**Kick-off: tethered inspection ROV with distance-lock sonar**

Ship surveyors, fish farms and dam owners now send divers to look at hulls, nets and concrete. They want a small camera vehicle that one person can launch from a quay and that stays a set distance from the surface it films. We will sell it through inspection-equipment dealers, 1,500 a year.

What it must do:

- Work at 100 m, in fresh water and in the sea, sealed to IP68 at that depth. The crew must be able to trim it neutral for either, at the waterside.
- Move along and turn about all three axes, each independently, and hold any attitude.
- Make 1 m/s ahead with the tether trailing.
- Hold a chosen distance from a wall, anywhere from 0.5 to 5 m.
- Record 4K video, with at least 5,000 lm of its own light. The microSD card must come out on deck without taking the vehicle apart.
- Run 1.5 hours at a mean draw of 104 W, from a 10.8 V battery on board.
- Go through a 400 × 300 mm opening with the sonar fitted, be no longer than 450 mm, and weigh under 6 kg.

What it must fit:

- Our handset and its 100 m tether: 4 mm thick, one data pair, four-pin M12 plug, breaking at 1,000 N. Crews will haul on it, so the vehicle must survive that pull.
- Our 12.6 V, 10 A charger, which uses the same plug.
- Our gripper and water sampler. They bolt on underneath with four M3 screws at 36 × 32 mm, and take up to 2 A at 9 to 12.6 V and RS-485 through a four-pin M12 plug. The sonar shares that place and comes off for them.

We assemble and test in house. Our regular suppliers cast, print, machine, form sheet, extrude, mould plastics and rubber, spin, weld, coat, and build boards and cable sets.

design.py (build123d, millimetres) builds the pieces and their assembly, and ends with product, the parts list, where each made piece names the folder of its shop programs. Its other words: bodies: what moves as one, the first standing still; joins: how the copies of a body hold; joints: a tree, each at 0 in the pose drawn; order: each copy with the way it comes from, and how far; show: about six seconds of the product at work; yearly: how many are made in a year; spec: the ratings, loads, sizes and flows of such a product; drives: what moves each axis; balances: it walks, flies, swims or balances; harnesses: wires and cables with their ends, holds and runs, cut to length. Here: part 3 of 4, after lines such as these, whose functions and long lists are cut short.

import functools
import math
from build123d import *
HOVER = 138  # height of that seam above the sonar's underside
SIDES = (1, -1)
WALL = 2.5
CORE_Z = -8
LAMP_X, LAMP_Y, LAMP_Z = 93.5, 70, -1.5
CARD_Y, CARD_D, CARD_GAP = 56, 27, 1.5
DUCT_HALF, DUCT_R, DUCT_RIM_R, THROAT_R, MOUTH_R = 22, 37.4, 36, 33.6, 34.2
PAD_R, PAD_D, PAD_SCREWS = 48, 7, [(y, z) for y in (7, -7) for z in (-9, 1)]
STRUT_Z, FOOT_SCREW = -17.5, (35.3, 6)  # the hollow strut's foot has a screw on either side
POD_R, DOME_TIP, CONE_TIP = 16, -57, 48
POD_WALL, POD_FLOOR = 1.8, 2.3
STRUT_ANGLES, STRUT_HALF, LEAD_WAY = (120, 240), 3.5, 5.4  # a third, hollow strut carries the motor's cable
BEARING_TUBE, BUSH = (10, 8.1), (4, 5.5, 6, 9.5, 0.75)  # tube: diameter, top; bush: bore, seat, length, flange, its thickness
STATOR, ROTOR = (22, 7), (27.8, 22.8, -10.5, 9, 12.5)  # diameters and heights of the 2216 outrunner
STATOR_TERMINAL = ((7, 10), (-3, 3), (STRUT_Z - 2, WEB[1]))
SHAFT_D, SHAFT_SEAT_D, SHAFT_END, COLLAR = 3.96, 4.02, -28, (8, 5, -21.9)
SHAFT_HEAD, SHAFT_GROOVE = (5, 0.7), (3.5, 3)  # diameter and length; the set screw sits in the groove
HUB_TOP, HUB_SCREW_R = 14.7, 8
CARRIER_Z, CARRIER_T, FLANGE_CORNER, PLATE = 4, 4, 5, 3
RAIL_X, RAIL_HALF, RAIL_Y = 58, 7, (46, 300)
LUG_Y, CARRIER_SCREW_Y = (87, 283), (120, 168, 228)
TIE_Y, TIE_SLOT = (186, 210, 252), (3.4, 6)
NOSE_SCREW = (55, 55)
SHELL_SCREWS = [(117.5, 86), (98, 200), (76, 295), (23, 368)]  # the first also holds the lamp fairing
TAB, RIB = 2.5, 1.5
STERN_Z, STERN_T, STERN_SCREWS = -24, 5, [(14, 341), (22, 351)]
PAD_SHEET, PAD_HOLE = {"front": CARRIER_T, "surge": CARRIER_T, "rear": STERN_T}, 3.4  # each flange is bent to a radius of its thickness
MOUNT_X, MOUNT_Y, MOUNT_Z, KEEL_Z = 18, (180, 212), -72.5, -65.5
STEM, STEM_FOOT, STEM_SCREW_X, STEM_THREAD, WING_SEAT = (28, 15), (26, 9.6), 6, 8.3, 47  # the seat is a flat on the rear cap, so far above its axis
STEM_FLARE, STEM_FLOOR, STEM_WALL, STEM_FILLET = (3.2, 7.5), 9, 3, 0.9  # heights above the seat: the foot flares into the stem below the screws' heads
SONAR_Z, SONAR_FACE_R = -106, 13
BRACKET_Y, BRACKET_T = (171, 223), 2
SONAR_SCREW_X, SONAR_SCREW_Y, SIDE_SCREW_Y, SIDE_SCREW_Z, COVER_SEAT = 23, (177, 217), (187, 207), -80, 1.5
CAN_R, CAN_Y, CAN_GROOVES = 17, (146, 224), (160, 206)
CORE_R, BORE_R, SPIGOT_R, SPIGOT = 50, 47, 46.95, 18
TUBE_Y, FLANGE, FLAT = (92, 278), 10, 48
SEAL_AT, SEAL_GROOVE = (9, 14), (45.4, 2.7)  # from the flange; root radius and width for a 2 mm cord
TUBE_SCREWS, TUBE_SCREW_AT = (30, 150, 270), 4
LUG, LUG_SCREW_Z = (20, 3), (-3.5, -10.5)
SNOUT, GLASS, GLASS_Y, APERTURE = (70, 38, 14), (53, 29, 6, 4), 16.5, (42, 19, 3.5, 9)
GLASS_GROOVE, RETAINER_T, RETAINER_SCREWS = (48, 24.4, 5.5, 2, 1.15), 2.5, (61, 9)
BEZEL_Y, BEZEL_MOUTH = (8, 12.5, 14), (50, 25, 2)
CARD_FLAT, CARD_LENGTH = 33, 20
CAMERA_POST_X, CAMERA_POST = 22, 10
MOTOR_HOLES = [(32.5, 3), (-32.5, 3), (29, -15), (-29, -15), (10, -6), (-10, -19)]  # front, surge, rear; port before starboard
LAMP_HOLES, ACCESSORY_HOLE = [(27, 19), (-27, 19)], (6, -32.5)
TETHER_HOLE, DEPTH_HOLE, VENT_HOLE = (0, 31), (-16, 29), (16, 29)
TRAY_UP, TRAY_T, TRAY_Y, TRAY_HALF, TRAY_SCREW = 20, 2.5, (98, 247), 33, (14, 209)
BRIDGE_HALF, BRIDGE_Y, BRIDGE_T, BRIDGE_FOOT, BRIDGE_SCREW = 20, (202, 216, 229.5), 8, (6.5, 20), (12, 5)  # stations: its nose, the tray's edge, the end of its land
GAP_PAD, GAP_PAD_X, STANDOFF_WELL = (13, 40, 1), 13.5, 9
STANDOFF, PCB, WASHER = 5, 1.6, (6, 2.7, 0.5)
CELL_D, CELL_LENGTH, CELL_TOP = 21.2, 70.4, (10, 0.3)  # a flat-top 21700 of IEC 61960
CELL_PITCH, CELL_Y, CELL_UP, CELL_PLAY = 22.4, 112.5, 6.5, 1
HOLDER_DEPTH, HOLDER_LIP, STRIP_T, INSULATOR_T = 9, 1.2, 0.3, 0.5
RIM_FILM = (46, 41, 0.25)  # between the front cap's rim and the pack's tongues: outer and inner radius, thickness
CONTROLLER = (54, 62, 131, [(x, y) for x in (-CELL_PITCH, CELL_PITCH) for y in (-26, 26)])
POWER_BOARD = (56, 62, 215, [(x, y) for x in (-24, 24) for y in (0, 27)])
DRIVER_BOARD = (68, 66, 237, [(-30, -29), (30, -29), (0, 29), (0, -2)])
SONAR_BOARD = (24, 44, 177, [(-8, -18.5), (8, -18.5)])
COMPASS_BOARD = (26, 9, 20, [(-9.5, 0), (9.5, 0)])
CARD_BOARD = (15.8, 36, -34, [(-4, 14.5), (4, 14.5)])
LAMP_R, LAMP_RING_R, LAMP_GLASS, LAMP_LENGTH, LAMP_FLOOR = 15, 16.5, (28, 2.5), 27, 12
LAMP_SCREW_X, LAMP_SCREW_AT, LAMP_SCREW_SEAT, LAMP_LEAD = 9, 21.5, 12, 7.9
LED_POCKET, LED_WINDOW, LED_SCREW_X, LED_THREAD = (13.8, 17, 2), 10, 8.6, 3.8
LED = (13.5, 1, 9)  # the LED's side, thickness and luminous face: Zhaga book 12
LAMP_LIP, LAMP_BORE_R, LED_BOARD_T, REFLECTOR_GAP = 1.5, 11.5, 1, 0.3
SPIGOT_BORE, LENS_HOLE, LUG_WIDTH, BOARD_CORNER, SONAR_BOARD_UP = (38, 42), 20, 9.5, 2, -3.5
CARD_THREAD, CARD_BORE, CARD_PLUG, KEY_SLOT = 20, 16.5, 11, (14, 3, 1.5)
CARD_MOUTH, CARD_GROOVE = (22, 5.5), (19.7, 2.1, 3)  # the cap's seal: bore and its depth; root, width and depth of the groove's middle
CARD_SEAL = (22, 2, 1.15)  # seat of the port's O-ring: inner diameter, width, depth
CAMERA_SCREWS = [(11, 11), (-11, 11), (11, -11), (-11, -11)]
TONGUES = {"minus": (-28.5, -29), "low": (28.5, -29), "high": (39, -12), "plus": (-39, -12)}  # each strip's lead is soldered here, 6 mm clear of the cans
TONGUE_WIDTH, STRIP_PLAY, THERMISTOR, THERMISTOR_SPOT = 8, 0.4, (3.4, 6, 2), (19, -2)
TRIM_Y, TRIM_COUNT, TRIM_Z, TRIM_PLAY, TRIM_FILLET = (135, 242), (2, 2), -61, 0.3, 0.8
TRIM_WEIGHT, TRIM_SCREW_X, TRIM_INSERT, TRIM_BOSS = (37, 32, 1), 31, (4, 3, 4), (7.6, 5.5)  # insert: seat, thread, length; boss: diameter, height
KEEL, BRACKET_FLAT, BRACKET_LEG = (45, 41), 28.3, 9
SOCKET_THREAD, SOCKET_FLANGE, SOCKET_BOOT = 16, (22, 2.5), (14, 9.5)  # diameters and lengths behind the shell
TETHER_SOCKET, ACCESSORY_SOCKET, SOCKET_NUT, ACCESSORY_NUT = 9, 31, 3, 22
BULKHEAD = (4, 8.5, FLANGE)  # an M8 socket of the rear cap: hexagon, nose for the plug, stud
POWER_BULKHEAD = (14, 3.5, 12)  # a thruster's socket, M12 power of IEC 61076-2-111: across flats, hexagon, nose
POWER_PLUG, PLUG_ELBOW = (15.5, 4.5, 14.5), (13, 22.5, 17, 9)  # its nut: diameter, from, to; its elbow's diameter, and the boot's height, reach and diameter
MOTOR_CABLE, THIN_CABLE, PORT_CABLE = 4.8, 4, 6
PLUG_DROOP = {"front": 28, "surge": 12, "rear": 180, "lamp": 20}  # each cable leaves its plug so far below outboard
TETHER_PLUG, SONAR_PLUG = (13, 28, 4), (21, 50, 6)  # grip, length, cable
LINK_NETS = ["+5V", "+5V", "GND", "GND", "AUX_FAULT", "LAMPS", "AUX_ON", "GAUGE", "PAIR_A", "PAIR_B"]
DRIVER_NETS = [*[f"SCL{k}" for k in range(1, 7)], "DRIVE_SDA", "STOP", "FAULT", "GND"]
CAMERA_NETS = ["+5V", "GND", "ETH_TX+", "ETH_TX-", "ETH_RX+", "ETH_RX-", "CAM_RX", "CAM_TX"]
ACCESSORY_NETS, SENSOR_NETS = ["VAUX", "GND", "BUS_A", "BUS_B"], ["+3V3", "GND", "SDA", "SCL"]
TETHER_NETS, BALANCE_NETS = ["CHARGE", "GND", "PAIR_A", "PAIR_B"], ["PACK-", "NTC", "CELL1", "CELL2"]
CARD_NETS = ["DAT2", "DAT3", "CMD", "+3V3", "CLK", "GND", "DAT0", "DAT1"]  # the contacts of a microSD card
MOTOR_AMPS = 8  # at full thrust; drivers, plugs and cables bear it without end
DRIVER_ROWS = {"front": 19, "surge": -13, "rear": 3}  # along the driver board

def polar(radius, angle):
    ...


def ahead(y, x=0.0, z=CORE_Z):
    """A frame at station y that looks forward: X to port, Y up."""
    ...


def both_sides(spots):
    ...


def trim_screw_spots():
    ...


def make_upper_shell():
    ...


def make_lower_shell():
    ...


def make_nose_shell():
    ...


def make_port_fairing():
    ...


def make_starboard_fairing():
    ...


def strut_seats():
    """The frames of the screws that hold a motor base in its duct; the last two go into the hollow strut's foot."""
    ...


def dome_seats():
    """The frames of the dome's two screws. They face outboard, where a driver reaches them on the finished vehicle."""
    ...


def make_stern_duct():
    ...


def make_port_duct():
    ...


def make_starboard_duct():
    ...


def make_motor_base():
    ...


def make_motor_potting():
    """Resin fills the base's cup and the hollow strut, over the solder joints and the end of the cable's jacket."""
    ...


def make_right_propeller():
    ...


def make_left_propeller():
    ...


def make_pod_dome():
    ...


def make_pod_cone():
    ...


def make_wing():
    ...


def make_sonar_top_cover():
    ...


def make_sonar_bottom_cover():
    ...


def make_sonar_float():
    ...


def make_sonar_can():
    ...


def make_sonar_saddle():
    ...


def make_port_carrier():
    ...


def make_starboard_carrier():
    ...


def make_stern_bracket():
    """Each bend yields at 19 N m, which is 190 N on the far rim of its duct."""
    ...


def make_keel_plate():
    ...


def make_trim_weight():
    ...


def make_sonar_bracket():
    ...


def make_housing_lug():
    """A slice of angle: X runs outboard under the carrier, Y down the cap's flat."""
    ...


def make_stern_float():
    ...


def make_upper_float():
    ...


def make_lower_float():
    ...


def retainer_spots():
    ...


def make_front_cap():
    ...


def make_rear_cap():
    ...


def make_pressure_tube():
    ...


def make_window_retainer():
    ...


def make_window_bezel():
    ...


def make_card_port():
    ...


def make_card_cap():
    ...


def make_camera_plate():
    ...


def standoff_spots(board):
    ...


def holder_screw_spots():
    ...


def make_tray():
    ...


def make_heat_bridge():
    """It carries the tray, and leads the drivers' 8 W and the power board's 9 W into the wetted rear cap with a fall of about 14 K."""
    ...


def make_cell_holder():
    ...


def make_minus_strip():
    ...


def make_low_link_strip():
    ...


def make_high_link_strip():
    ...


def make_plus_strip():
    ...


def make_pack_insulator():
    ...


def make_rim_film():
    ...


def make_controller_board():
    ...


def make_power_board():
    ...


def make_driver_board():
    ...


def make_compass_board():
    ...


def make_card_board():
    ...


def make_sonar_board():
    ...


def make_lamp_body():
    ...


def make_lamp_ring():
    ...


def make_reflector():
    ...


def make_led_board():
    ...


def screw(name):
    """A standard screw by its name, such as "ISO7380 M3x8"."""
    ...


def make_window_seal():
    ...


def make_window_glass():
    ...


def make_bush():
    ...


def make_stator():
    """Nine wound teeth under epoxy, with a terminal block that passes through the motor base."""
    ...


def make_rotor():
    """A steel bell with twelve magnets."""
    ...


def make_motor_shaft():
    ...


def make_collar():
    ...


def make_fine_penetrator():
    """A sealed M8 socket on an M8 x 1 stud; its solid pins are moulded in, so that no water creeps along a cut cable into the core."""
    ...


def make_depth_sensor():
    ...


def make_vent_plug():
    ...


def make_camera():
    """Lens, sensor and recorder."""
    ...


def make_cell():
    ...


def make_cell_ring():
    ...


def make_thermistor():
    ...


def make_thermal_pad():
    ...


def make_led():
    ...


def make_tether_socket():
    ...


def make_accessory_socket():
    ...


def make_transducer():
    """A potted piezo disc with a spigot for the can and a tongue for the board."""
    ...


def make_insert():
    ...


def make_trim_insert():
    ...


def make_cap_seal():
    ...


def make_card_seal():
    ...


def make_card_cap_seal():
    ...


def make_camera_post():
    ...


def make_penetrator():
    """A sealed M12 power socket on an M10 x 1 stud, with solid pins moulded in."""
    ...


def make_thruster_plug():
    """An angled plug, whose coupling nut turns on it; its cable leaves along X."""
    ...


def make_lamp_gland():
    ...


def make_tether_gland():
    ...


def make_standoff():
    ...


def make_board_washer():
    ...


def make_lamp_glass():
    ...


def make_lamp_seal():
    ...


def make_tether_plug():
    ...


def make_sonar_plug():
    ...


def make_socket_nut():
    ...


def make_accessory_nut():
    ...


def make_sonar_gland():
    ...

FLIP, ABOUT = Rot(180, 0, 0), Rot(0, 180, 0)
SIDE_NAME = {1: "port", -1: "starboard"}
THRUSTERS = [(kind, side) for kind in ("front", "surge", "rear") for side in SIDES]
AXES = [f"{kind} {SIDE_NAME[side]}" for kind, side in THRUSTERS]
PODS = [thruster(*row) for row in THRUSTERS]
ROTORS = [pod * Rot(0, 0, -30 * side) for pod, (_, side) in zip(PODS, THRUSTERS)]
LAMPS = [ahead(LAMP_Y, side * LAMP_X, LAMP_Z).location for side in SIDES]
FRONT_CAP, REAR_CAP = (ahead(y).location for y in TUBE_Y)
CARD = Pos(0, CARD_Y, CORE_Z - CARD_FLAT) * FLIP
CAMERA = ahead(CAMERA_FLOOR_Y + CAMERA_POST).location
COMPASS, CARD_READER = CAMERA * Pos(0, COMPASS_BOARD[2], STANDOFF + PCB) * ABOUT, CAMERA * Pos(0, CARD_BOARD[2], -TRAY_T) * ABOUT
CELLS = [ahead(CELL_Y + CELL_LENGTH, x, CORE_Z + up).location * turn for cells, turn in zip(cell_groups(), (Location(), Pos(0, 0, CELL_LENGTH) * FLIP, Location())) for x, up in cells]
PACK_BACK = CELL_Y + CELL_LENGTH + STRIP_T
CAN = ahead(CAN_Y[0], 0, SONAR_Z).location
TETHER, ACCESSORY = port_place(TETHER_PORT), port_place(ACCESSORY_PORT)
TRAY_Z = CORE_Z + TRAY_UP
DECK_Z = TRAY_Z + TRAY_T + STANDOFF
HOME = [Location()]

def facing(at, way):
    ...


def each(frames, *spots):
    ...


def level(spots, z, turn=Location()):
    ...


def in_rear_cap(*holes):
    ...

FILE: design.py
def plug_exit(kind, side):
    across, down = polar(1, PLUG_DROOP[kind])
    return [side * across, 0, -down]


BOARD_SEATS = level(standoff_spots(CONTROLLER) + standoff_spots(POWER_BOARD), DECK_Z + PCB) + level(standoff_spots(DRIVER_BOARD), TRAY_Z - STANDOFF - PCB, FLIP)
BOARD_SEATS += each([COMPASS], *level(COMPASS_BOARD[3], 0, FLIP)) + each([CARD_READER], *level(CARD_BOARD[3], PCB))
places = {
    **{name: HOME for name in ("Upper shell", "Lower shell", "Nose shell", "Port fairing", "Starboard fairing", "Wing", "Port carrier", "Starboard carrier", "Stern bracket", "Upper float", "Lower float", "Stern float",
                               "Sonar top cover", "Sonar bottom cover", "Sonar float", "Sonar saddle", "Sonar bracket")},
    "Window bezel": [ahead(BEZEL_Y[2]).location],
    "Keel plate": [Pos(0, 0, KEEL_Z)],
    "Trim weight": [Pos(side * TRIM_SCREW_X, y, TRIM_Z - k * TRIM_WEIGHT[2]) * Rot(0, 0, 90 - 90 * side) for y, count in zip(TRIM_Y, TRIM_COUNT) for side in SIDES for k in range(1, count + 1)],
    "Trim insert": level(trim_screw_spots(), TRIM_Z, FLIP),
    "Trim screw": [Pos(side * TRIM_SCREW_X, y, TRIM_Z - count * TRIM_WEIGHT[2]) * FLIP for y, count in zip(TRIM_Y, TRIM_COUNT) for side in SIDES],
    "Housing lug": [Plane((side * FLAT, y, CARRIER_Z), x_dir=(side, 0, 0), z_dir=(0, side, 0)).location for y in LUG_Y for side in SIDES],
    "Lug screw": [facing((side * (FLAT + LUG[1]), y, z), (side, 0, 0)) for y in LUG_Y for side in SIDES for z in LUG_SCREW_Z],
    "Insert": level(both_sides([(RAIL_X, y) for y in LUG_Y + CARRIER_SCREW_Y]), CARRIER_Z + CARRIER_T, FLIP),
    "Core screw": level(both_sides([(RAIL_X, y) for y in LUG_Y]), CARRIER_Z - LUG[1], FLIP),
    "Carrier screw": level(both_sides([(RAIL_X, y) for y in CARRIER_SCREW_Y]), CARRIER_Z, FLIP),
    "Nose screw": level(both_sides([NOSE_SCREW]), CARRIER_Z - TAB + 0.1, FLIP),
    "Shell screw": level(both_sides(SHELL_SCREWS), -WALL, FLIP),
    "Stern screw": level(both_sides(STERN_SCREWS), STERN_Z + STERN_T),
    "Wing screw": level(both_sides([(STEM_SCREW_X, LUG_Y[1])]), CORE_Z + WING_SEAT + STEM_FLOOR),
    # thrusters
    "Port duct": PODS[:1],
    "Starboard duct": PODS[1:2],
    "Stern duct": PODS[2:],
    "Right propeller": ROTORS[::2],
    "Left propeller": ROTORS[1::2],
    **{name: PODS for name in ("Motor base", "Stator", "Motor potting", "Pod dome")},
    **{name: ROTORS for name in ("Rotor", "Motor shaft", "Pod cone")},
    "Bush": each(PODS, Pos(0, 0, BEARING_TUBE[1]), Pos(0, 0, STRUT_Z - STRUT_HALF) * FLIP),
    "Collar": each(ROTORS, Pos(0, 0, COLLAR[2])),
    "Set screw": each(ROTORS, facing((-SHAFT_GROOVE[0] / 2 - 3, 0, COLLAR[2] - COLLAR[1] / 2), (-1, 0, 0))),
    "Hub screw": each(ROTORS, *level([(0, side * HUB_SCREW_R) for side in SIDES], HUB_TOP + POD_FLOOR)),
    "Dome screw": each(PODS, *[seat.location for seat in dome_seats()]),
    "Strut screw": each(PODS, *[seat.location for seat in strut_seats()]),
    "Duct screw": [pod * facing((PAD_R + PAD_SHEET[kind], y, z), (1, 0, 0)) for pod, (kind, _) in zip(PODS, THRUSTERS) for y, z in PAD_SCREWS],
    # pressure core
    "Front cap": [FRONT_CAP],
    "Rear cap": [REAR_CAP],
    "Pressure tube": [REAR_CAP],
    "Cap seal": [cap * Pos(0, 0, way * at) for cap, way in ((FRONT_CAP, -1), (REAR_CAP, 1)) for at in SEAL_AT],
    "Tube screw": [cap * facing((*polar(CORE_R, a), way * TUBE_SCREW_AT), (*polar(1, a), 0)) for cap, way in ((FRONT_CAP, -1), (REAR_CAP, 1)) for a in TUBE_SCREWS],
    "Window seal": [ahead(GLASS_Y + GLASS[3] + GLASS_GROOVE[4]).location],
    "Window glass": [ahead(GLASS_Y + GLASS[3]).location],
    "Window retainer": [ahead(GLASS_Y).location],
    "Retainer screw": each([ahead(GLASS_Y).location], *level(retainer_spots(), RETAINER_T)),
    "Card port": [CARD],
    "Card cap": [CARD * Pos(0, 0, CARD_LENGTH)],
    "Card seal": [CARD * Pos(0, 0, -CARD_SEAL[2] / 2)],
    "Card cap seal": [CARD * Pos(0, 0, CARD_LENGTH - CARD_GROOVE[2])],
    "Card board": [CARD_READER],
    "Compass board": [COMPASS],
    "Camera": [CAMERA],
    "Camera plate": [CAMERA * Pos(0, 0, -TRAY_T)],
    "Camera post": each([CAMERA], *level(both_sides([(CAMERA_POST_X, 0)]), CAMERA_POST, FLIP)),
    "Camera screw": each([CAMERA], *level(CAMERA_SCREWS + both_sides([(CAMERA_POST_X, 0)]), -TRAY_T, FLIP)),
    "Penetrator": in_rear_cap(*MOTOR_HOLES),
    "Thruster plug": [Plane((x, TUBE_Y[1] + FLANGE, CORE_Z + up), x_dir=plug_exit(kind, side), z_dir=(0, 1, 0)).location for (x, up), (kind, side) in zip(MOTOR_HOLES, THRUSTERS)],
    "Fine penetrator": in_rear_cap(*LAMP_HOLES, ACCESSORY_HOLE),
    "Tether gland": in_rear_cap(TETHER_HOLE),
    "Depth sensor": in_rear_cap(DEPTH_HOLE),
    "Vent plug": in_rear_cap(VENT_HOLE),
    "Tray": [Pos(0, 0, TRAY_Z)],
    "Tray screw": level(both_sides([TRAY_SCREW]), TRAY_Z, FLIP),
    "Heat bridge": [Pos(0, 0, TRAY_Z)],
    "Bridge screw": each([REAR_CAP], *level(both_sides([BRIDGE_SCREW]), BRIDGE_FOOT[0])),
    "Cell holder": [ahead(CELL_Y - HOLDER_LIP).location * ABOUT, ahead(CELL_Y + CELL_LENGTH + HOLDER_LIP).location],
    "Cell": CELLS,
    "Cell ring": CELLS,
    **{name: [ahead(CELL_Y).location] for name in ("Low link strip", "Plus strip")},
    **{name: [ahead(PACK_BACK).location] for name in ("Minus strip", "High link strip")},
    "Pack insulator": [ahead(y).location for y in (CELL_Y - HOLDER_LIP, CELL_Y + CELL_LENGTH + HOLDER_LIP + INSULATOR_T)],
    "Rim film": [ahead(TUBE_Y[0] + SPIGOT + RIM_FILM[2]).location],
    "Thermistor": [ahead(PACK_BACK).location * Pos(THERMISTOR_SPOT) * ABOUT],
    "Holder screw": level(holder_screw_spots(), TRAY_Z + TRAY_T),
    "Controller board": [Pos(0, CONTROLLER[2], DECK_Z)],
    "Power board": [Pos(0, POWER_BOARD[2], DECK_Z)],
    "Driver board": [Pos(0, DRIVER_BOARD[2], TRAY_Z - STANDOFF) * ABOUT],
    "Thermal pad": level(both_sides([(GAP_PAD_X, DRIVER_BOARD[2] + DRIVER_ROWS["rear"])]), TRAY_Z - STANDOFF)
    + level([(0, BRIDGE_Y[0] + GAP_PAD[0] / 2), (0, BRIDGE_Y[2] - GAP_PAD[0] / 2)], DECK_Z - GAP_PAD[2], Rot(0, 0, 90)),
    "Standoff": level(standoff_spots(CONTROLLER) + standoff_spots(POWER_BOARD), TRAY_Z + TRAY_T) + level(standoff_spots(DRIVER_BOARD), TRAY_Z, FLIP) + each([CAMERA], *level(standoff_spots(COMPASS_BOARD), 0)),
    "Board washer": BOARD_SEATS,
    "Board screw": each(BOARD_SEATS, Pos(0, 0, WASHER[2])),
    # lamps
    "Lamp body": LAMPS,
    "Lamp ring": LAMPS,
    "Lamp glass": each(LAMPS, Pos(0, 0, -LAMP_LIP - LAMP_GLASS[1])),
    "Lamp seal": each(LAMPS, Pos(0, 0, -LAMP_LIP - LAMP_GLASS[1] - 0.6)),
    "LED board": each(LAMPS, Pos(0, 0, -LAMP_FLOOR)),
    "LED": each(LAMPS, Pos(0, 0, -LAMP_FLOOR - LED[1])),
    "LED screw": each(LAMPS, *level(both_sides([(LED_SCREW_X, 0)]), LED_BOARD_T - LAMP_FLOOR)),
    "Lamp gland": each(LAMPS, Pos(0, -LAMP_LEAD, -LAMP_LENGTH) * FLIP),
    "Reflector": each(LAMPS, Pos(0, 0, LED_BOARD_T + REFLECTOR_GAP - LAMP_FLOOR)),
    "Lamp screw": level([(side * LAMP_X + way * LAMP_SCREW_X, LAMP_Y + LAMP_SCREW_AT) for side in SIDES for way in SIDES], CARRIER_Z - LAMP_SCREW_SEAT, FLIP),
    # sockets
    "Tether socket": [TETHER],
    "Tether plug": [TETHER * Pos(0, 0, TETHER_SOCKET)],
    "Accessory socket": [ACCESSORY],
    "Sonar plug": [ACCESSORY * Pos(0, 0, ACCESSORY_SOCKET)],
    "Socket nut": [TETHER],
    "Accessory nut": [ACCESSORY],
    # sonar
    "Sonar can": [CAN],
    "Transducer": [CAN],
    "Sonar board": [Pos(0, SONAR_BOARD[2], SONAR_Z + SONAR_BOARD_UP)],
    "Sonar board screw": level(standoff_spots(SONAR_BOARD), SONAR_Z + SONAR_BOARD_UP + PCB),
    "Sonar gland": [CAN * Pos(0, 0, CAN_Y[0] - CAN_Y[1]) * FLIP],
    "Cover screw": level(both_sides([(SONAR_SCREW_X, y) for y in SONAR_SCREW_Y]), SONAR_Z - COVER_SEAT, FLIP),
    "Mount screw": level(both_sides([(MOUNT_X, y) for y in MOUNT_Y]), MOUNT_Z - BRACKET_T, FLIP),
    "Saddle screw": [facing((side * (BRACKET_FLAT + 2 * BRACKET_T), y, SIDE_SCREW_Z), (side, 0, 0)) for side in SIDES for y in SIDE_SCREW_Y],
}

# The machine screws have a nylon patch; those in plastics lock in the threads that they form.
# Stainless screws go into wet aluminium with jointing compound; the heat bridge's foot and the LEDs lie on thermal paste.
SCREWS = {
    "Lug screw": "ISO7380 M3x8", "Core screw": "ISO4762 M4x12", "Carrier screw": "ISO7380 M4x10", "Nose screw": "ISO7380 M3x6", "Shell screw": "TAPPING 2.9x13", "Stern screw": "TAPPING 2.9x13",
    "Wing screw": "ISO4762 M4x16", "Set screw": "ISO4026 M2.5x3", "Hub screw": "ISO4762 M2.5x8", "Dome screw": "TAPPING 2.2x6.5", "Strut screw": "TAPPING 2.2x6.5", "Duct screw": "TAPPING 2.9x13",
    "Tube screw": "ISO7380 M3x8", "Retainer screw": "ISO10642 M2.5x8", "Camera screw": "ISO7380 M3x6", "Tray screw": "ISO7380 M3x6", "Holder screw": "TAPPING 2.2x9.5", "Board screw": "ISO7045 M2.5x5",
    "Lamp screw": "ISO4762 M3x16", "Sonar board screw": "ISO7045 M2x5", "Cover screw": "ISO4762 M3x25", "Mount screw": "ISO7380 M3x12", "Saddle screw": "ISO7380 M3x6",
    "Bridge screw": "ISO7380 M3x12", "LED screw": "ISO7045 M2x4", "Trim screw": "ISO7380 M3x12",
}


def afloat(name, shape=None):
    """Every copy of a piece, in the product's frame."""
    return [Pos(0, 0, HOVER) * place * (screw(SCREWS[name]) if shape is None else shape) for place in places[name]]


if __name__ == "__main__":
    assembly = Compound(children=[
        *afloat("Upper shell", make_upper_shell()),  # Upper shell
        *afloat("Lower shell", make_lower_shell()),  # Lower shell
        *afloat("Nose shell", make_nose_shell()),  # Nose shell
        *afloat("Port fairing", make_port_fairing()),  # Port fairing
        *afloat("Starboard fairing", make_starboard_fairing()),  # Starboard fairing
        *afloat("Wing", make_wing()),  # Wing
        *afloat("Port carrier", make_port_carrier()),  # Port carrier
        *afloat("Starboard carrier", make_starboard_carrier()),  # Starboard carrier
        *afloat("Stern bracket", make_stern_bracket()),  # Stern bracket
        *afloat("Upper float", make_upper_float()),  # Upper float
        *afloat("Lower float", make_lower_float()),  # Lower float
        *afloat("Stern float", make_stern_float()),  # Stern float
        *afloat("Sonar top cover", make_sonar_top_cover()),  # Sonar top cover
        *afloat("Sonar bottom cover", make_sonar_bottom_cover()),  # Sonar bottom cover
        *afloat("Sonar float", make_sonar_float()),  # Sonar float
        *afloat("Sonar saddle", make_sonar_saddle()),  # Sonar saddle
        *afloat("Sonar bracket", make_sonar_bracket()),  # Sonar bracket
        *afloat("Window bezel", make_window_bezel()),  # Window bezel
        *afloat("Keel plate", make_keel_plate()),  # Keel plate
        *afloat("Trim weight", make_trim_weight()),  # Trim weight
        *afloat("Trim insert", make_trim_insert()),  # Trim insert
        *afloat("Trim screw"),  # Trim screw
        *afloat("Housing lug", make_housing_lug()),  # Housing lug
        *afloat("Lug screw"),  # Lug screw
        *afloat("Insert", make_insert()),  # Insert
        *afloat("Core screw"),  # Core screw
        *afloat("Carrier screw"),  # Carrier screw
        *afloat("Nose screw"),  # Nose screw
        *afloat("Shell screw"),  # Shell screw
        *afloat("Stern screw"),  # Stern screw
        *afloat("Wing screw"),  # Wing screw
        *afloat("Port duct", make_port_duct()),  # Port duct
        *afloat("Starboard duct", make_starboard_duct()),  # Starboard duct
        *afloat("Stern duct", make_stern_duct()),  # Stern duct
        *afloat("Right propeller", make_right_propeller()),  # Right propeller
        *afloat("Left propeller", make_left_propeller()),  # Left propeller
        *afloat("Motor base", make_motor_base()),  # Motor base
        *afloat("Stator", make_stator()),  # Stator
        *afloat("Motor potting", make_motor_potting()),  # Motor potting
        *afloat("Pod dome", make_pod_dome()),  # Pod dome
        *afloat("Rotor", make_rotor()),  # Rotor
        *afloat("Motor shaft", make_motor_shaft()),  # Motor shaft
        *afloat("Pod cone", make_pod_cone()),  # Pod cone
        *afloat("Bush", make_bush()),  # Bush
        *afloat("Collar", make_collar()),  # Collar
        *afloat("Set screw"),  # Set screw
        *afloat("Hub screw"),  # Hub screw
        *afloat("Dome screw"),  # Dome screw
        *afloat("Strut screw"),  # Strut screw
        *afloat("Duct screw"),  # Duct screw
        *afloat("Front cap", make_front_cap()),  # Front cap
        *afloat("Rear cap", make_rear_cap()),  # Rear cap
        *afloat("Pressure tube", make_pressure_tube()),  # Pressure tube
        *afloat("Cap seal", make_cap_seal()),  # Cap seal
        *afloat("Tube screw"),  # Tube screw
        *afloat("Window seal", make_window_seal()),  # Window seal
        *afloat("Window glass", make_window_glass()),  # Window glass
        *afloat("Window retainer", make_window_retainer()),  # Window retainer
        *afloat("Retainer screw"),  # Retainer screw
        *afloat("Card port", make_card_port()),  # Card port
        *afloat("Card cap", make_card_cap()),  # Card cap
        *afloat("Card seal", make_card_seal()),  # Card seal
        *afloat("Card cap seal", make_card_cap_seal()),  # Card cap seal
        *afloat("Card board", make_card_board()),  # Card board
        *afloat("Compass board", make_compass_board()),  # Compass board
        *afloat("Camera", make_camera()),  # Camera
        *afloat("Camera plate", make_camera_plate()),  # Camera plate
        *afloat("Camera post", make_camera_post()),  # Camera post
        *afloat("Camera screw"),  # Camera screw
        *afloat("Penetrator", make_penetrator()),  # Penetrator
        *afloat("Thruster plug", make_thruster_plug()),  # Thruster plug
        *afloat("Fine penetrator", make_fine_penetrator()),  # Fine penetrator
        *afloat("Tether gland", make_tether_gland()),  # Tether gland
        *afloat("Depth sensor", make_depth_sensor()),  # Depth sensor
        *afloat("Vent plug", make_vent_plug()),  # Vent plug
        *afloat("Tray", make_tray()),  # Tray
        *afloat("Tray screw"),  # Tray screw
        *afloat("Heat bridge", make_heat_bridge()),  # Heat bridge
        *afloat("Bridge screw"),  # Bridge screw
        *afloat("Cell holder", make_cell_holder()),  # Cell holder
        *afloat("Cell", make_cell()),  # Cell
        *afloat("Cell ring", make_cell_ring()),  # Cell ring
        *afloat("Low link strip", make_low_link_strip()),  # Low link strip
        *afloat("Plus strip", make_plus_strip()),  # Plus strip
        *afloat("Minus strip", make_minus_strip()),  # Minus strip
        *afloat("High link strip", make_high_link_strip()),  # High link strip
        *afloat("Pack insulator", make_pack_insulator()),  # Pack insulator
        *afloat("Rim film", make_rim_film()),  # Rim film
        *afloat("Thermistor", make_thermistor()),  # Thermistor
        *afloat("Holder screw"),  # Holder screw
        *afloat("Controller board", make_controller_board()),  # Controller board
        *afloat("Power board", make_power_board()),  # Power board
        *afloat("Driver board", make_driver_board()),  # Driver board
        *afloat("Thermal pad", make_thermal_pad()),  # Thermal pad
        *afloat("Standoff", make_standoff()),  # Standoff
        *afloat("Board washer", make_board_washer()),  # Board washer
        *afloat("Board screw"),  # Board screw
        *afloat("Lamp body", make_lamp_body()),  # Lamp body
        *afloat("Lamp ring", make_lamp_ring()),  # Lamp ring
        *afloat("Lamp glass", make_lamp_glass()),  # Lamp glass
        *afloat("Lamp seal", make_lamp_seal()),  # Lamp seal
        *afloat("LED board", make_led_board()),  # LED board
        *afloat("LED", make_led()),  # LED
        *afloat("LED screw"),  # LED screw
        *afloat("Lamp gland", make_lamp_gland()),  # Lamp gland
        *afloat("Reflector", make_reflector()),  # Reflector
        *afloat("Lamp screw"),  # Lamp screw
        *afloat("Tether socket", make_tether_socket()),  # Tether socket
        *afloat("Tether plug", make_tether_plug()),  # Tether plug
        *afloat("Accessory socket", make_accessory_socket()),  # Accessory socket
        *afloat("Sonar plug", make_sonar_plug()),  # Sonar plug
        *afloat("Socket nut", make_socket_nut()),  # Socket nut
        *afloat("Accessory nut", make_accessory_nut()),  # Accessory nut
        *afloat("Sonar can", make_sonar_can()),  # Sonar can
        *afloat("Transducer", make_transducer()),  # Transducer
        *afloat("Sonar board", make_sonar_board()),  # Sonar board
        *afloat("Sonar board screw"),  # Sonar board screw
        *afloat("Sonar gland", make_sonar_gland()),  # Sonar gland
        *afloat("Cover screw"),  # Cover screw
        *afloat("Mount screw"),  # Mount screw
        *afloat("Saddle screw"),  # Saddle screw
    ])


# ================================================================ the product
def made(name, material, finish, *threads):
    return name, {"folder": name.lower().replace(" ", "_"), "material": material, "finish": finish, **({"threads": list(threads)} if threads else {})}


def bought(name, what, material, finish, grams, *threads):
    return name, {"bought": what, "material": material, "finish": finish, "grams": grams, **({"threads": list(threads)} if threads else {})}


def thread(male, d, pitch, start, end, x=0, y=0):
    return {"male": male, "d": d, "pitch": pitch, "from": [x, y, start], "to": [x, y, end]}


GREY, BLACK, ALUMINIUM, SHEET, STAINLESS = "#3b454f plastic", "#15181c plastic", "aluminium 6061-T6", "aluminium 5052-H32", "stainless steel 316"
ANODISED = "black anodised"
MOTOR = "flooded brushless outrunner motor 2216, 450 KV, 12 V 8 A, potted stator and rotor"
pieces = dict([
    *[made(name, "PC-ABS", GREY) for name in ("Upper shell", "Lower shell", "Nose shell", "Port fairing", "Starboard fairing")],
    *[made(name, "PC-ABS", BLACK) for name in ("Window bezel", "Pod dome", "Pod cone", "Sonar top cover", "Sonar bottom cover")],
    *[made(name, "PBT-GF30", GREY) for name in ("Port duct", "Starboard duct", "Stern duct", "Wing")],
    *[made(name, "PBT-GF30", BLACK) for name in ("Motor base", "Right propeller", "Left propeller")],
    made("Cell holder", "PC-ABS V0", BLACK),
    *[made(name, "PET", "white plastic") for name in ("Pack insulator", "Rim film")],
    *[made(name, "foam", "#e3d9a8 paint") for name in ("Upper float", "Lower float", "Stern float", "Sonar float")],  # subsea polyurethane of 0.2 g/cm3, crush strength 3 MPa, sealed with epoxy paint
    *[made(name, ALUMINIUM, ANODISED) for name in ("Pressure tube", "Rear cap", "Housing lug", "Sonar can", "Sonar saddle")],
    made("Front cap", ALUMINIUM, ANODISED, {"male": False, "d": CARD_THREAD, "pitch": 1, "from": [0, -CARD_FLAT, TUBE_Y[0] - CARD_Y], "to": [0, 7 - CARD_FLAT, TUBE_Y[0] - CARD_Y]}),
    # The card port and the lamp rings are set with high-strength thread-locker; the cap's thread is greased.
    made("Card port", ALUMINIUM, "aluminium", thread(True, CARD_THREAD, 1, -5, -1.5), thread(False, CARD_THREAD, 1, CARD_LENGTH - CARD_MOUTH[1], CARD_LENGTH - CARD_PLUG - 2)),
    made("Card cap", STAINLESS, "stainless steel", thread(True, CARD_THREAD, 1, -CARD_PLUG, -CARD_MOUTH[1] - 1)),
    made("Lamp body", ALUMINIUM, ANODISED, thread(True, 2 * LAMP_R, 1, -5, -11)),
    made("Lamp ring", ALUMINIUM, ANODISED, thread(False, 2 * LAMP_R, 1, -11, -5)),
    made("Heat bridge", "aluminium 6063-T6", ANODISED),
    made("Reflector", ALUMINIUM, "polished aluminium"),
    *[made(name, SHEET, "aluminium") for name in ("Port carrier", "Starboard carrier", "Stern bracket", "Tray")],
    *[made(name, SHEET, ANODISED) for name in ("Sonar bracket", "Window retainer", "Camera plate")],
    made("Motor shaft", STAINLESS, "stainless steel"),  # cold-drawn bar
    *[made(name, STAINLESS, "stainless steel") for name in ("Keel plate", "Trim weight")],
    *[made(name, "copper", "copper") for name in ("Minus strip", "Low link strip", "High link strip", "Plus strip")],
    *[made(name, "FR4", "green plastic") for name in ("Controller board", "Power board", "Driver board", "Compass board", "Card board", "Sonar board")],
    made("LED board", "FR4", "white plastic"),
    bought("Stator", MOTOR, "electrical steel and copper in epoxy", "#2f6b4a plastic", 34),
    bought("Rotor", MOTOR, "stainless steel 430", "stainless steel", 28, *[thread(False, 2.5, 0.45, ROTOR[4], ROTOR[3], 0, side * HUB_SCREW_R) for side in SIDES]),
    bought("Bush", "flanged plain bush 4 x 5.5 x 6, flange 9.5, plastic", "PPS with solid lubricant", "dark grey plastic", 0.15),
    bought("Collar", "shaft collar DIN 705 A 4 x 8 x 5", STAINLESS, "stainless steel", 1.4, {"male": False, "d": 2.5, "pitch": 0.45, "from": [-4, 0, -2.5], "to": [-2, 0, -2.5]}),
    bought("Window glass", "toughened glass 53 x 29 x 4, anti-reflection coated", "glass", "clear", 15),
    bought("Window seal", "O-ring 41.5 x 1.5, laid in its groove", "rubber NBR", "black rubber", 0.3),
    bought("Lamp glass", "toughened glass disc 28 x 2.5", "glass", "clear", 3.8),
    bought("LED", "white chip-on-board LED 13.5 x 13.5, 6 V 4 A, 3000 lm, 5500 K", "aluminium and silicone", "#e6d82e plastic", 0.6),
    bought("Camera", "4K network camera module, 1/2.3 inch, M12 lens 166 degrees, recorder with a socket for a remote microSD holder, 5 V 3 W", "FR4 and glass", BLACK, 38, *[thread(False, 3, 0.5, 0, 5.5, x, y) for x, y in CAMERA_SCREWS]),
    bought("Camera post", "male-female hexagon standoff M3 x 10 + 6, 5.5 across flats, brass", "brass", "brass", 2.2, thread(True, 3, 0.5, -0.75, -6), thread(False, 3, 0.5, CAMERA_POST, CAMERA_POST - 6)),
    bought("Standoff", "male-female hexagon standoff M2.5 x 5 + 6, 5 across flats, brass", "brass", "brass", 1, thread(True, 2.5, 0.45, -0.675, -6), thread(False, 2.5, 0.45, STANDOFF, STANDOFF - 3.5)),
    bought("Cell", "lithium-ion cell 21700, 3.6 V 5.8 Ah, 9 A, charged at up to 3.4 A", "nickel-plated steel", "#3d7fc4 plastic", 72),
    bought("Cell ring", "self-adhesive insulating ring for 21700 cells, 21 x 11 x 0.25", "fish paper", "#4f7d5c plastic", 0.07),
    bought("Motor potting", "polyurethane potting resin for marine cable joints", "polyurethane resin", BLACK, 2.8),
    bought("Thermistor", "NTC thermistor 10k in epoxy, with leads", "epoxy", BLACK, 0.1),
    bought("Thermal pad", "insulating thermal gap pad 13 x 40 x 1.25, 6 W/mK", "silicone", "#8fa8c8 plastic", 2),  # drawn pressed to 1
    bought("Penetrator", "wet bulkhead socket M12 power, 3 solid pins, 12 A, on an M10 x 1 stud with O-ring and leads, 30 bar open face", ALUMINIUM, ANODISED, 5,
           thread(True, 10, 1, 0, -FLANGE), thread(True, 12, 1, POWER_BULKHEAD[1], POWER_BULKHEAD[2])),
    bought("Thruster plug", "overmoulded angled wet cable plug M12 power, 3 pins, 12 A, with aluminium coupling nut", "TPU", BLACK, 9, thread(False, 12, 1, POWER_PLUG[1], POWER_BULKHEAD[2])),
    bought("Fine penetrator", "wet bulkhead socket M8, 4 solid pins, 4 A, on an M8 x 1 stud with O-ring and leads, 30 bar open face", ALUMINIUM, ANODISED, 3, thread(True, 8, 1, 0, -BULKHEAD[2])),
    *[bought(name, f"compression cable gland M{d} x 1 with O-ring, for {cable} mm cable, 30 bar", ALUMINIUM, ANODISED, grams, thread(True, d, 1, 0, -stud))
      for name, d, cable, stud, grams in (("Lamp gland", 8, THIN_CABLE, 8, 2.5), ("Tether gland", 10, PORT_CABLE, 8, 4), ("Sonar gland", 10, SONAR_PLUG[2], 7, 4))],
    bought("Depth sensor", "depth and temperature sensor MS5837-30BA in an M8 x 1 plug with O-ring and leads, 3.3 V", STAINLESS, "stainless steel", 8, thread(True, 8, 1, 0, -FLANGE)),
    bought("Vent plug", "pressure relief valve M8 x 1 with O-ring, opens at 0.7 bar, with vacuum test port", ALUMINIUM, ANODISED, 4, thread(True, 8, 1, 0, -8)),
    *[bought(name, f"wet panel socket M12, 4 pins, {rating}, rear-mounted, with flats against turning, overmoulded on its PUR cable", STAINLESS, "stainless steel", grams, thread(True, SOCKET_THREAD, 1, -1, nut + 1), thread(False, 12, 1, length, length - 7.6))
      for name, rating, grams, length, nut in (("Tether socket", "12 A", 16, TETHER_SOCKET, SOCKET_NUT), ("Accessory socket", "4 A, long", 36, ACCESSORY_SOCKET, ACCESSORY_NUT))],
    *[bought(name, f"{kind} M16 x 1, 19 across flats", STAINLESS, "stainless steel", grams, thread(False, SOCKET_THREAD, 1, 0, length))
      for name, kind, grams, length in (("Socket nut", "panel nut", 2.7, SOCKET_NUT), ("Accessory nut", "sleeve nut", 16, ACCESSORY_NUT))],
    *[bought(name, f"overmoulded wet cable plug M12, 4 pins, for {cable} mm cable", "TPU", BLACK, grams, thread(True, 12, 1, 0, -6)) for name, cable, grams in (("Tether plug", 4, 11), ("Sonar plug", 6, 17))],
    bought("Transducer", "potted piezo sonar transducer 500 kHz with O-ring and leads, 0.4 to 6 m", "piezoceramic in epoxy", "#1d2024 plastic", 45,
           *[{"male": False, "d": 2, "pitch": 0.4, "from": [x, SONAR_BOARD_UP, CAN_Y[0] - y], "to": [x, SONAR_BOARD_UP - 4, CAN_Y[0] - y]} for x, y in standoff_spots(SONAR_BOARD)]),
    *[(name, {"bought": f"INSERT {size}", "material": STAINLESS, "finish": "stainless steel"}) for name, size in (("Insert", "M4x6"), ("Trim insert", "M3x4"))],
    ("Board washer", {"bought": "ISO7089 M2.5", "material": STAINLESS, "finish": "stainless steel"}),
    *[(name, {"bought": f"ORING {size}", "material": "rubber NBR"}) for name, size in (("Cap seal", "90.5x2"), ("Card seal", "22x1.5"), ("Card cap seal", "19.5x1.5"), ("Lamp seal", "25x1.5"))],
    *[(name, {"bought": size, "material": STAINLESS, "finish": "blackened steel" if name == "Dome screw" else "stainless steel"}) for name, size in SCREWS.items()],
])


def spot(x, y, z):
    """A point of the hull's frame in the product's."""
    return [x, y, z + HOVER]


def point_of(place, x=0, y=0, z=0):
    return spot(*(place * Pos(x, y, z)).position)


def way_of(place, x=0, y=0, z=1):
    return [round(v, 6) for v in (place * Pos(x, y, z)).position - place.position]


def nth(k, per):
    """The numbers of the copies that belong to unit k, counted from 1."""
    return range((k - 1) * per + 1, k * per + 1)


def put(name, numbers=None, way=None, travel=30):
    """Steps for copies of a piece; each comes along its own axis unless a way is given."""
    steps = {}
    for n in numbers or range(1, len(places[name]) + 1):
        steps.setdefault(tuple(way or way_of(places[name][n - 1])), []).append(f"{name}-{n}")
    return [{"put": copies, "from": list(side), "travel": travel} for side, copies in steps.items()]


def group(name, first, steps, way, travel):
    return [{"group": name, "steps": [{"put": [first]}, *sum(steps, [])]}, {"put": [f"@{name}"], "from": list(way), "travel": travel}]


UP, DOWN, FORE, AFT = (0, 0, 1), (0, 0, -1), (0, -1, 0), (0, 1, 0)


def propeller_of(k):
    return ("Right propeller" if k % 2 else "Left propeller"), (k + 1) // 2


def thruster_steps(k):
    duct_name, duct_number = (("Port duct", 1), ("Starboard duct", 1))[k - 1] if k < 3 else ("Stern duct", k - 2)
    propeller, number = propeller_of(k)
    pod = PODS[k - 1]
    return group(f"{AXES[k - 1]} thruster", f"Motor base-{k}", [
        put("Bush", nth(k, 2)), put("Stator", [k]), group(f"{AXES[k - 1]} rotor", f"Rotor-{k}", [put("Motor shaft", [k], travel=45)], way_of(pod), 50),
        put("Collar", [k], way_of(pod, z=-1)), put("Set screw", [k]), put(propeller, [number]), put("Pod cone", [k]), put("Hub screw", nth(k, 2), travel=40),
        put(duct_name, [duct_number], travel=100), put("Strut screw", nth(k, 4)), [{"put": [f"Motor potting-{k}"], "in_place": "poured"}],
        put("Pod dome", [k], way_of(pod, z=-1)), put("Dome screw", nth(k, 2))], way_of(pod, -1, 0, 0), 90)


def lamp_steps(k):
    """Each lamp is wired, sealed and leak-tested on the bench."""
    name = SIDE_NAME[SIDES[k - 1]]
    light = group(f"{name} LED", f"LED board-{k}", [put("LED", [k], AFT)], FORE, 30)
    return group(f"{name} lamp", f"Lamp body-{k}", [put("Lamp gland", [k]), light, put("LED screw", nth(k, 2)), *[put(piece, [k]) for piece in ("Reflector", "Lamp seal", "Lamp glass", "Lamp ring")]], DOWN, 50)


def board_screws(numbers, travel=30):
    return put("Board washer", numbers, travel=travel) + put("Board screw", numbers, travel=travel)


battery = group("battery", "Cell holder-2", [
    *[group(f"ringed cell {n}", f"Cell-{n}", [put("Cell ring", [n])], FORE, 30) for n in nth(1, len(CELLS))],
    put("Cell holder", [1], FORE), put("Low link strip"), put("Plus strip"), put("Minus strip", way=AFT), put("High link strip", way=AFT),
    put("Thermistor"), put("Pack insulator", [1]), put("Pack insulator", [2], AFT)], DOWN, 70)
camera = group("camera", "Camera plate-1", [put("Standoff", [13, 14]), put("Compass board", way=FORE), board_screws([13, 14]), put("Camera"), put("Camera screw", range(1, 5))], AFT, 100)
camera_head = group("camera head", "Front cap-1", [
    put("Cap seal", [1, 2], AFT), put("Rim film", way=AFT), put("Window seal"), put("Window glass"), put("Window retainer"), put("Retainer screw"), put("Card seal"), put("Card port"), put("Camera post", travel=80),
    camera, put("Camera screw", [5, 6], travel=70), put("Card board", way=DOWN, travel=45), board_screws([15, 16], 70), group("card cap", "Card cap-1", [put("Card cap seal", way=UP)], DOWN, 30)], FORE, 40)
tray = group("tray", "Heat bridge-1", [
    put("Tray", way=FORE, travel=50), put("Tray screw"), put("Standoff", range(1, 13)), put("Thermal pad", [1, 2], DOWN), put("Thermal pad", [3, 4]), put("Driver board"), board_screws(range(9, 13))], FORE, 40)
core = group("core", "Rear cap-1", [
    put("Cap seal", [3, 4]), put("Tether gland"), put("Penetrator"), put("Fine penetrator"), put("Depth sensor"), tray, put("Bridge screw", travel=190), battery, put("Holder screw", travel=50),
    put("Power board", travel=50), put("Controller board", travel=50), board_screws(range(1, 9), 50),
    put("Pressure tube", travel=200), camera_head, put("Tube screw"), put("Vent plug"), put("Housing lug", [1, 3], (1, 0, 0)), put("Housing lug", [2, 4], (-1, 0, 0)), put("Lug screw")], DOWN, 130)
belly = group("belly", "Lower shell-1", [
    put("Trim insert"), put("Keel plate", travel=80), put("Lower float", travel=80),
    put("Accessory socket", way=way_of(ACCESSORY, z=-1), travel=90), put("Accessory nut", travel=40), put("Stern bracket"), put("Stern screw", travel=40),
    thruster_steps(5), thruster_steps(6), put("Duct screw", range(17, 25), travel=20)], DOWN, 130)
sonar = group("sonar", "Sonar bottom cover-1", [
    group("sonar can", "Transducer-1", [put("Sonar board"), put("Sonar board screw"), put("Sonar can", way=AFT, travel=70), put("Sonar gland")], UP, 40),
    group("sonar lid", "Sonar top cover-1", [put("Sonar float", way=DOWN)], UP, 30), put("Sonar saddle"), put("Cover screw", travel=65)], DOWN, 30)
order = sum([
    [{"put": ["Upper shell-1"]}], put("Insert"), put("Upper float", way=DOWN, travel=70), put("Stern float", way=DOWN, travel=70),
    put("Port carrier", way=DOWN, travel=60), put("Starboard carrier", way=DOWN, travel=60), put("Carrier screw"),
    *[thruster_steps(k) for k in range(1, 5)], put("Duct screw", range(1, 17)), lamp_steps(1), lamp_steps(2), put("Lamp screw"),
    core, put("Core screw"), [{"put": [f"Thruster plug-{k}"], "path": [[0, 9, 0], [0, 0, -90]]} for k in (1, 2, 5, 3, 4, 6)],
    put("Tether socket", way=way_of(TETHER, z=-1), travel=50), put("Socket nut"), put("Wing"), put("Wing screw"),
    put("Window bezel"), put("Nose shell", way=FORE, travel=70), put("Nose screw", travel=80), put("Port fairing", way=FORE, travel=70), put("Starboard fairing", way=FORE, travel=70),
    belly, put("Shell screw", travel=70), *[put("Trim weight", [n], DOWN) for n in nth(1, len(places["Trim weight"]))], put("Trim screw"),
    put("Sonar bracket", way=DOWN), put("Mount screw"), sonar, put("Saddle screw"), put("Sonar plug"), put("Tether plug")], [])

rotors = {f"{axis} rotor": [*[f"{name}-{k}" for name in ("Rotor", "Motor shaft", "Collar", "Set screw", "Pod cone")], "%s-%d" % propeller_of(k), *[f"Hub screw-{n}" for n in nth(k, 2)]] for k, axis in enumerate(AXES, 1)}
joins = [
    *[[f"Bush-{n}", f"Motor base-{k}", "press"] for k in range(1, 7) for n in nth(k, 2)],
    *[[f"{a}-{k}", f"{b}-{k}", how] for k in range(1, 7) for a, b, how in (("Stator", "Motor base", "glue"), ("Motor shaft", "Rotor", "press"))],
    *[[f"{a}-{k}", f"{b}-{k}", how] for k in (1, 2) for a, b, how in (("LED", "LED board", "solder"), ("Reflector", "Lamp body", "glue"))],
    *[[f"Insert-{n}", "Upper shell-1", "press"] for n in nth(1, len(places["Insert"]))],  # knurled, and sunk in hot
    *[[f"Trim insert-{n}", "Lower shell-1", "press"] for n in nth(1, 4)],
    *[[f"{strip} strip-1", f"Cell-{n}", "weld"] for strip, cells in (("Minus", range(1, 4)), ("Low link", range(1, 7)), ("High link", range(4, 10)), ("Plus", range(7, 10))) for n in cells],
    *[[f"Cell ring-{n}", f"Cell-{n}", "glue"] for n in nth(1, len(CELLS))],
    *[[f"Thermal pad-{n}", "Heat bridge-1", "glue"] for n in range(1, 5)],  # tacky, and squeezed by the board
    *[[f"{foam} float-1", f"{side} carrier-1", "glue"] for foam in ("Upper", "Stern") for side in ("Port", "Starboard")],
    ["Lower float-1", "Keel plate-1", "glue"], ["Keel plate-1", "Lower shell-1", "glue"], ["Transducer-1", "Sonar can-1", "glue"],
    ["Rim film-1", "Front cap-1", "glue"], ["Thermistor-1", "High link strip-1", "glue"], *[[f"Pack insulator-{n}", f"Cell holder-{n}", "glue"] for n in (1, 2)], ["Sonar float-1", "Sonar top cover-1", "glue"],
]

LEGS = [(-2, -2, 0, 0, -1, -1), (1, 1, -3, -3, -1, -1), (0, 0, -2, 2, 0, 0), (-2, 2, 1, -1, 2, -2), (-2, -2, 0, 0, 2, 2)]
show = [{"light": True, "seconds": 0.5}] + [{"move": {axis: 360 * THRUSTERS[k][1] * sum(leg[k] for leg in LEGS[: n + 1]) for k, axis in enumerate(AXES)}, "seconds": 1.2, "steady": True} for n in range(len(LEGS))]


# ================================================================ wiring
# Rails: VBAT, 9.3 to 12.6 V, from the 3S3P pack through fuse and protection switches; the controller keeps the thrusters' sum under 18 A.
#        With lamps, +5V and VAUX that is 26 A (27 A from an empty pack): 75% of the 35 A fuse, which guards AWG12 silicone wire that bears 38 A.
#        +5V, 2 A, from the power board, for controller, modem and camera; +3V3, 0.3 A, on the controller, also for depth sensor and compass.
#        CHARGE, 12.6 V and 10 A, comes in by the tether's socket, a 15 A fuse and an ideal diode, so that the wet pin is dead.
#        VAUX, 2.5 A, feeds the accessory port from VBAT through a 4 A fuse and a self-resetting switch on the power board that limits at 2.7 A; the sonar has a 0.5 A fuse of its own.
#        The controller keeps that switch closed only while a tool answers, so that an empty socket is dead. GAUGE reads VBAT ahead of both.
# On and off: the protection switches close only while the handset (by the tether's pair) or the charger lights an optocoupler.
# Each motor has its channel of the driver board (2 W of loss at 8 A) and three leads; each lamp a 4 A driver on the power board.
# Motors and lamps are cooled by the water; in air they may run for seconds only, and a cut-out beside each LED opens at 60 C.
# The compass lies 65 mm ahead of the pack, which makes 0.4 uT/A there; the controller takes that off by the current that the drivers report.
# All that is wet is PUR-jacketed cable. Thrusters, lamps and the accessory port plug into the rear cap, so that the shells part without a tool for the wires.
# Stop: the lock on the pilot's handset, or a lost link, lets the STOP line rise, which turns all six bridges off.
def run(side, *stations, **more):
    """Ends, holds and free lengths in turn; points are given for the port side."""
    return {"via": [spot(side * s[0], *s[1:]) if isinstance(s, tuple) else s for s in stations], **more}


def on_board(name, ref, **more):
    return {"board": name, "ref": ref, **more}


def on_piece(copy, by, at, out, **more):
    return {"on": copy, "by": by, "at": at, "out": list(out), **more}


def gland_hold(name, n=1, **more):
    place = places[name][n - 1]
    return {"by": f"{name}-{n}", "at": point_of(place, z=1), "along": way_of(place), **more}


def rail_tie(side, edge, y):
    return {"tie": f"{SIDE_NAME[side].title()} carrier-1", "at": spot(side * (RAIL_X + 4.2 * edge), y, CARRIER_Z - MOTOR_CABLE / 2 - 0.1), "along": list(AFT), "after": "Core screw-1"}


def straight(nets, a, b, size, amps=0.1, reverse=False):
    colours = {"GND": "black", "+5V": "red", "+3V3": "orange"}
    others = ["white", "yellow", "green", "blue", "violet", "grey", "brown"]
    return [[net, f"{a}.{n}", f"{b}.{len(nets) + 1 - n if reverse else n}", f"{size} {colours.get(net, others[n % 7])}", amps if net in colours else 0.02] for n, net in enumerate(nets, 1)]


def jacketed(kind, d, a, b, cores):
    """A black cable whose cores, given as (net, amps), join like pins."""
    return [{"kind": f"{kind} PUR cable", "d": d, "from": a, "to": b, "colour": "black",
             "cores": [[net, str(n), str(n), colour, amps] for n, ((net, amps), colour) in enumerate(zip(cores, ("red", "black", "white", "green")), 1)]}]


def dry_side(name, n):
    """The leads that a socket of the rear cap comes with."""
    return on_piece(f"{name}-{n}", "lead", point_of(places[name][n - 1], z=-BULKHEAD[2]), FORE, row=[0, 0, 1], pitch=1.6)


def wet_side(n, leaves, **more):
    """An angled, overmoulded plug in an M8 socket of the rear cap."""
    return on_piece(f"Fine penetrator-{n}", "M8 4", point_of(places["Fine penetrator"][n - 1], z=BULKHEAD[1]), AFT, exit=leaves, keyed="numbered sleeve", **more)


# Ways and free lengths: from each driver to its socket in the rear cap, and from there to the duct.
MOTOR_LEADS = {"front": [38, (29, 261, -19), (31, 269, -10)], "surge": [75, (26, 229, -26), (26, 250, -29), (28, 266, -24)], "rear": [58, (23, 244, -21), (13, 260, -22)]}
MOTOR_CABLES = {
    "front": [120, (59, 305, -18), (65, 290, -18), (64, 262, -7), (63, 232, -2), "tie", 146, (63, 168, -1.5), (63, 156, -2), (63, 146, -13), (68, 144, -28), (79, 144, -32.4)],
    "surge": [140, (57, 305, -29), (65, 291, -26), (72, 270, -16.5), (78.5, 252, -14.6), (80.7, 241, -10.8), (86, 236.5, -1.6)],
    "rear port": [150, (-19, 316, -13), (-24, 329, -10), (-17, 343, -6), (0, 348, -4), (20, 346, -5)],
    "rear starboard": [150, (-18, 315, -24), (-23, 326, -16), (-16, 339, -11), (2, 342, -10), (22, 346, -8)],
}


def motor_leads(k):
    kind, side = THRUSTERS[k - 1]
    return {"name": f"{AXES[k - 1]} driver", "after": "Board screw-1", "ends": {"driver": on_board("Driver board-1", f"J{k + 2}", keyed="numbered sleeve, and its length", fitted_in_place=True), "cap": dry_side("Penetrator", k)},
            "runs": [run(side, "driver", *MOTOR_LEADS[kind], "cap")],
            "wires": [[f"{phase}{k}", f"driver.{n}", f"cap.{n}", f"AWG18 PTFE {colour}", MOTOR_AMPS] for n, (phase, colour) in enumerate(zip("UVW", ("yellow", "green", "blue")), 1)]}


def motor_cable(k):
    """It is soldered to the stator on the bench, potted there, and laid into open notches, so that its plug passes no hole.
    The rear pair cross over, which gives the slack to plug them before the belly shuts."""
    (kind, side), pod, axis = THRUSTERS[k - 1], PODS[k - 1], AXES[k - 1]
    boot, step = point_of(places["Thruster plug"][k - 1], PLUG_ELBOW[2], 0, PLUG_ELBOW[1]), {} if kind == "rear" else {"after": f"Thruster plug-{k}"}
    plug = on_piece(f"Penetrator-{k}", "M12 power 3", boot, plug_exit(kind, side), drawn=f"Thruster plug-{k}", keyed="numbered sleeve", amps=12, **step)
    return {"name": f"{axis} motor", "after": f"Strut screw-{4 * k}", "holds": {"tie": rail_tie(side, 1, TIE_Y[1])} if kind == "front" else {},
            "ends": {"cap": plug, "motor": on_piece(f"Stator-{k}", "solder", point_of(pod, STATOR_TERMINAL[0][1], 0, STRUT_Z), way_of(pod, 1, 0, 0), row=way_of(pod, 0, 1, 0), pitch=1.4)},
            "runs": [run(side, "cap", *MOTOR_CABLES[axis if kind == "rear" else kind], *[point_of(pod, x, 0, STRUT_Z) for x in (DUCT_R, POD_R + 6)], "motor")],
            "cables": jacketed("3x0.75 thin-wall", MOTOR_CABLE, "cap", "motor", [(f"{phase}{k}", MOTOR_AMPS) for phase in "UVW"])}


def lamp_leads(k):
    side = SIDES[k - 1]
    return {"name": f"{SIDE_NAME[side]} lamp driver", "after": "Board screw-1", "ends": {"driver": on_board("Power board-1", f"J{k + 5}", keyed="its side", fitted_in_place=True), "cap": dry_side("Fine penetrator", k)},
            "runs": [run(side, "driver", 38, (19, 260, 21), (26, 268, 13), "cap")],
            "wires": [[f"LAMP{k}+", "driver.1", "cap.1", "AWG22 PTFE red", 4], [f"LAMP{k}-", "driver.2", "cap.2", "AWG22 PTFE black", 4]]}


def lamp_cable(k):
    side = SIDES[k - 1]
    return {"name": f"{SIDE_NAME[side]} lamp", "after": f"Lamp gland-{k}",
            "ends": {"cap": wet_side(k, plug_exit("lamp", side), after="Core screw-1"), "led": on_board(f"LED board-{k}", "J1", out=list(AFT), after=f"LED screw-{2 * k}")},
            "holds": {"aft tie": rail_tie(side, -1, TIE_Y[2]), "tie": rail_tie(side, -1, TIE_Y[0]), "lamp": gland_hold("Lamp gland", k, after=f"LED screw-{2 * k}")},
            "runs": [run(side, "cap", 84, (48, 313, 2), (55, 299, -4), (56, 284, -7), (55, 268, -2), "aft tie", 67, (53, 228, -1), "tie", 112, (54, 168, -1), (56, 140, -6), (61, 126, -8), (76, 120.5, -9), (89, 116, -9.4), "lamp", 15, "led")],
            "cables": jacketed("2x0.5", THIN_CABLE, "cap", "led", [(f"LAMP{k}+>LED+", 4), (f"LAMP{k}->LED-", 4)])}


def on_pack(copy, y, which):
    x, up = TONGUES[which]
    return on_piece(copy, "solder", spot(x, y, CORE_Z + up), AFT)


BOOT_AT = 4 - PLATE - SOCKET_FLANGE[1] - SOCKET_BOOT[1]
harnesses = [
    *[harness(k) for k in range(1, 7) for harness in (motor_leads, motor_cable)],
    *[harness(k) for k in (1, 2) for harness in (lamp_leads, lamp_cable)],
    {"name": "battery", "after": "Board screw-1", "holds": {"tape": {"by": "tape", "on": "Cell-9", "at": spot(-35.6, 145, -20), "along": list(AFT)}},
     "ends": {"plug": on_board("Power board-1", "J1", keyed="its length"), "plus": on_pack("Plus strip-1", CELL_Y, "plus"), "minus": on_pack("Minus strip-1", PACK_BACK, "minus")},
     "runs": [run(1, "plug", 85, (-27, 197, -21), (-39, 184, -20), "tape", 33, "plus"), run(1, "plug", 48, (-14, 201, -27), (-24, 198, -36), "minus")],
     "wires": [["PACK+", "plug.2", "plus.1", "AWG12 silicone red", 27], ["PACK-", "plug.1", "minus.1", "AWG12 silicone black", 27]]},
    {"name": "cell taps", "after": "Board screw-1", "holds": {"fork": {"at": spot(37, 199, 9), "along": list(DOWN)}},
     "ends": {"plug": on_board("Power board-1", "J3", keyed="its length"), "low": on_pack("Low link strip-1", CELL_Y, "low"), "high": on_pack("High link strip-1", PACK_BACK, "high"),
              "ntc": on_piece("Thermistor-1", "lead", point_of(places["Thermistor"][0], z=THERMISTOR[2]), AFT, row=[1, 0, 0], pitch=1)},
     "runs": [run(1, "plug", 46, (18, 210, 31), (29, 204, 25), "fork"), run(1, "fork", 130, (34, 198, -18), (30, 187, -35), (29, 170, -37), "low"), run(1, "fork", 38, (39, 196, -12), "high"), run(1, "fork", 37, (28, 196, -8), "ntc")],
     "wires": [[net, f"plug.{n}", to, f"AWG28 PTFE {colour}", 0.05] for n, (net, to, colour) in enumerate(zip(BALANCE_NETS, ("ntc.1", "ntc.2", "low.1", "high.1"), ("black", "white", "blue", "yellow")), 1)]},
    {"name": "driver feed", "after": "Board screw-1", "ends": {"power": on_board("Power board-1", "J2", out=list(DOWN)), "driver": on_board("Driver board-1", "J1", keyed="its length")},
     "runs": [run(1, "power", 100, (11, 190, -10), (13, 191, -27), (7, 202, -40), (0, 213, -29), "driver")],
     "wires": [["VBAT", "power.1", "driver.2", "AWG12 silicone red", 20], ["GND", "power.2", "driver.1", "AWG12 silicone black", 20]]},
    {"name": "power link", "after": "Board screw-1", "ends": {"controller": on_board("Controller board-1", "J1", keyed="its length"), "power": on_board("Power board-1", "J4", keyed="its length")},
     "runs": [run(1, "controller", 21, "power")], "wires": straight(LINK_NETS, "controller", "power", "AWG26 PTFE", 0.7, reverse=True)},
    {"name": "driver link", "after": "Board screw-1", "ends": {"controller": on_board("Controller board-1", "J2", keyed="its length"), "driver": on_board("Driver board-1", "J2", keyed="its length")},
     "runs": [run(1, "controller", 55, (16, 175, 18), (21, 185, 16), (22, 190, 9), (20, 195, 3.5), "driver")], "wires": straight(DRIVER_NETS, "controller", "driver", "AWG30 PTFE")},
    {"name": "camera", "after": "Board screw-1", "ends": {"controller": on_board("Controller board-1", "J3"), "camera": on_piece("Camera-1", "JST GH 8", point_of(CAMERA), AFT, row=[1, 0, 0])},
     "runs": [run(1, "controller", 110, (-10, 86, 19), (-24, 90, 2), (-18, 86, -20), (-3, 72, -10), "camera", cover="twisted")], "wires": straight(CAMERA_NETS, "controller", "camera", "AWG28 PTFE", 0.6)},
    {"name": "card", "after": "Board screw-15", "ends": {"camera": on_piece("Camera-1", "JST SH 8", point_of(CAMERA, y=-9), AFT, row=[1, 0, 0], keyed="label"), "card": on_board("Card board-1", "J1", keyed="label")},
     "runs": [run(1, "camera", 33, (0, 66, -20), (0, 70, -27), "card")], "wires": straight(CARD_NETS, "camera", "card", "AWG30 PTFE", reverse=True)},

    {"name": "compass", "after": "Board screw-1", "ends": {"controller": on_board("Controller board-1", "J6", keyed="its side"), "compass": on_board("Compass board-1", "J1")},
     "runs": [run(1, "controller", 110, (16, 88, 19), (26, 90, 2), (21, 86, -16), (10, 76, -6), (4, 66, 10), "compass", cover="twisted")], "wires": straight(SENSOR_NETS, "controller", "compass", "AWG30 PTFE")},
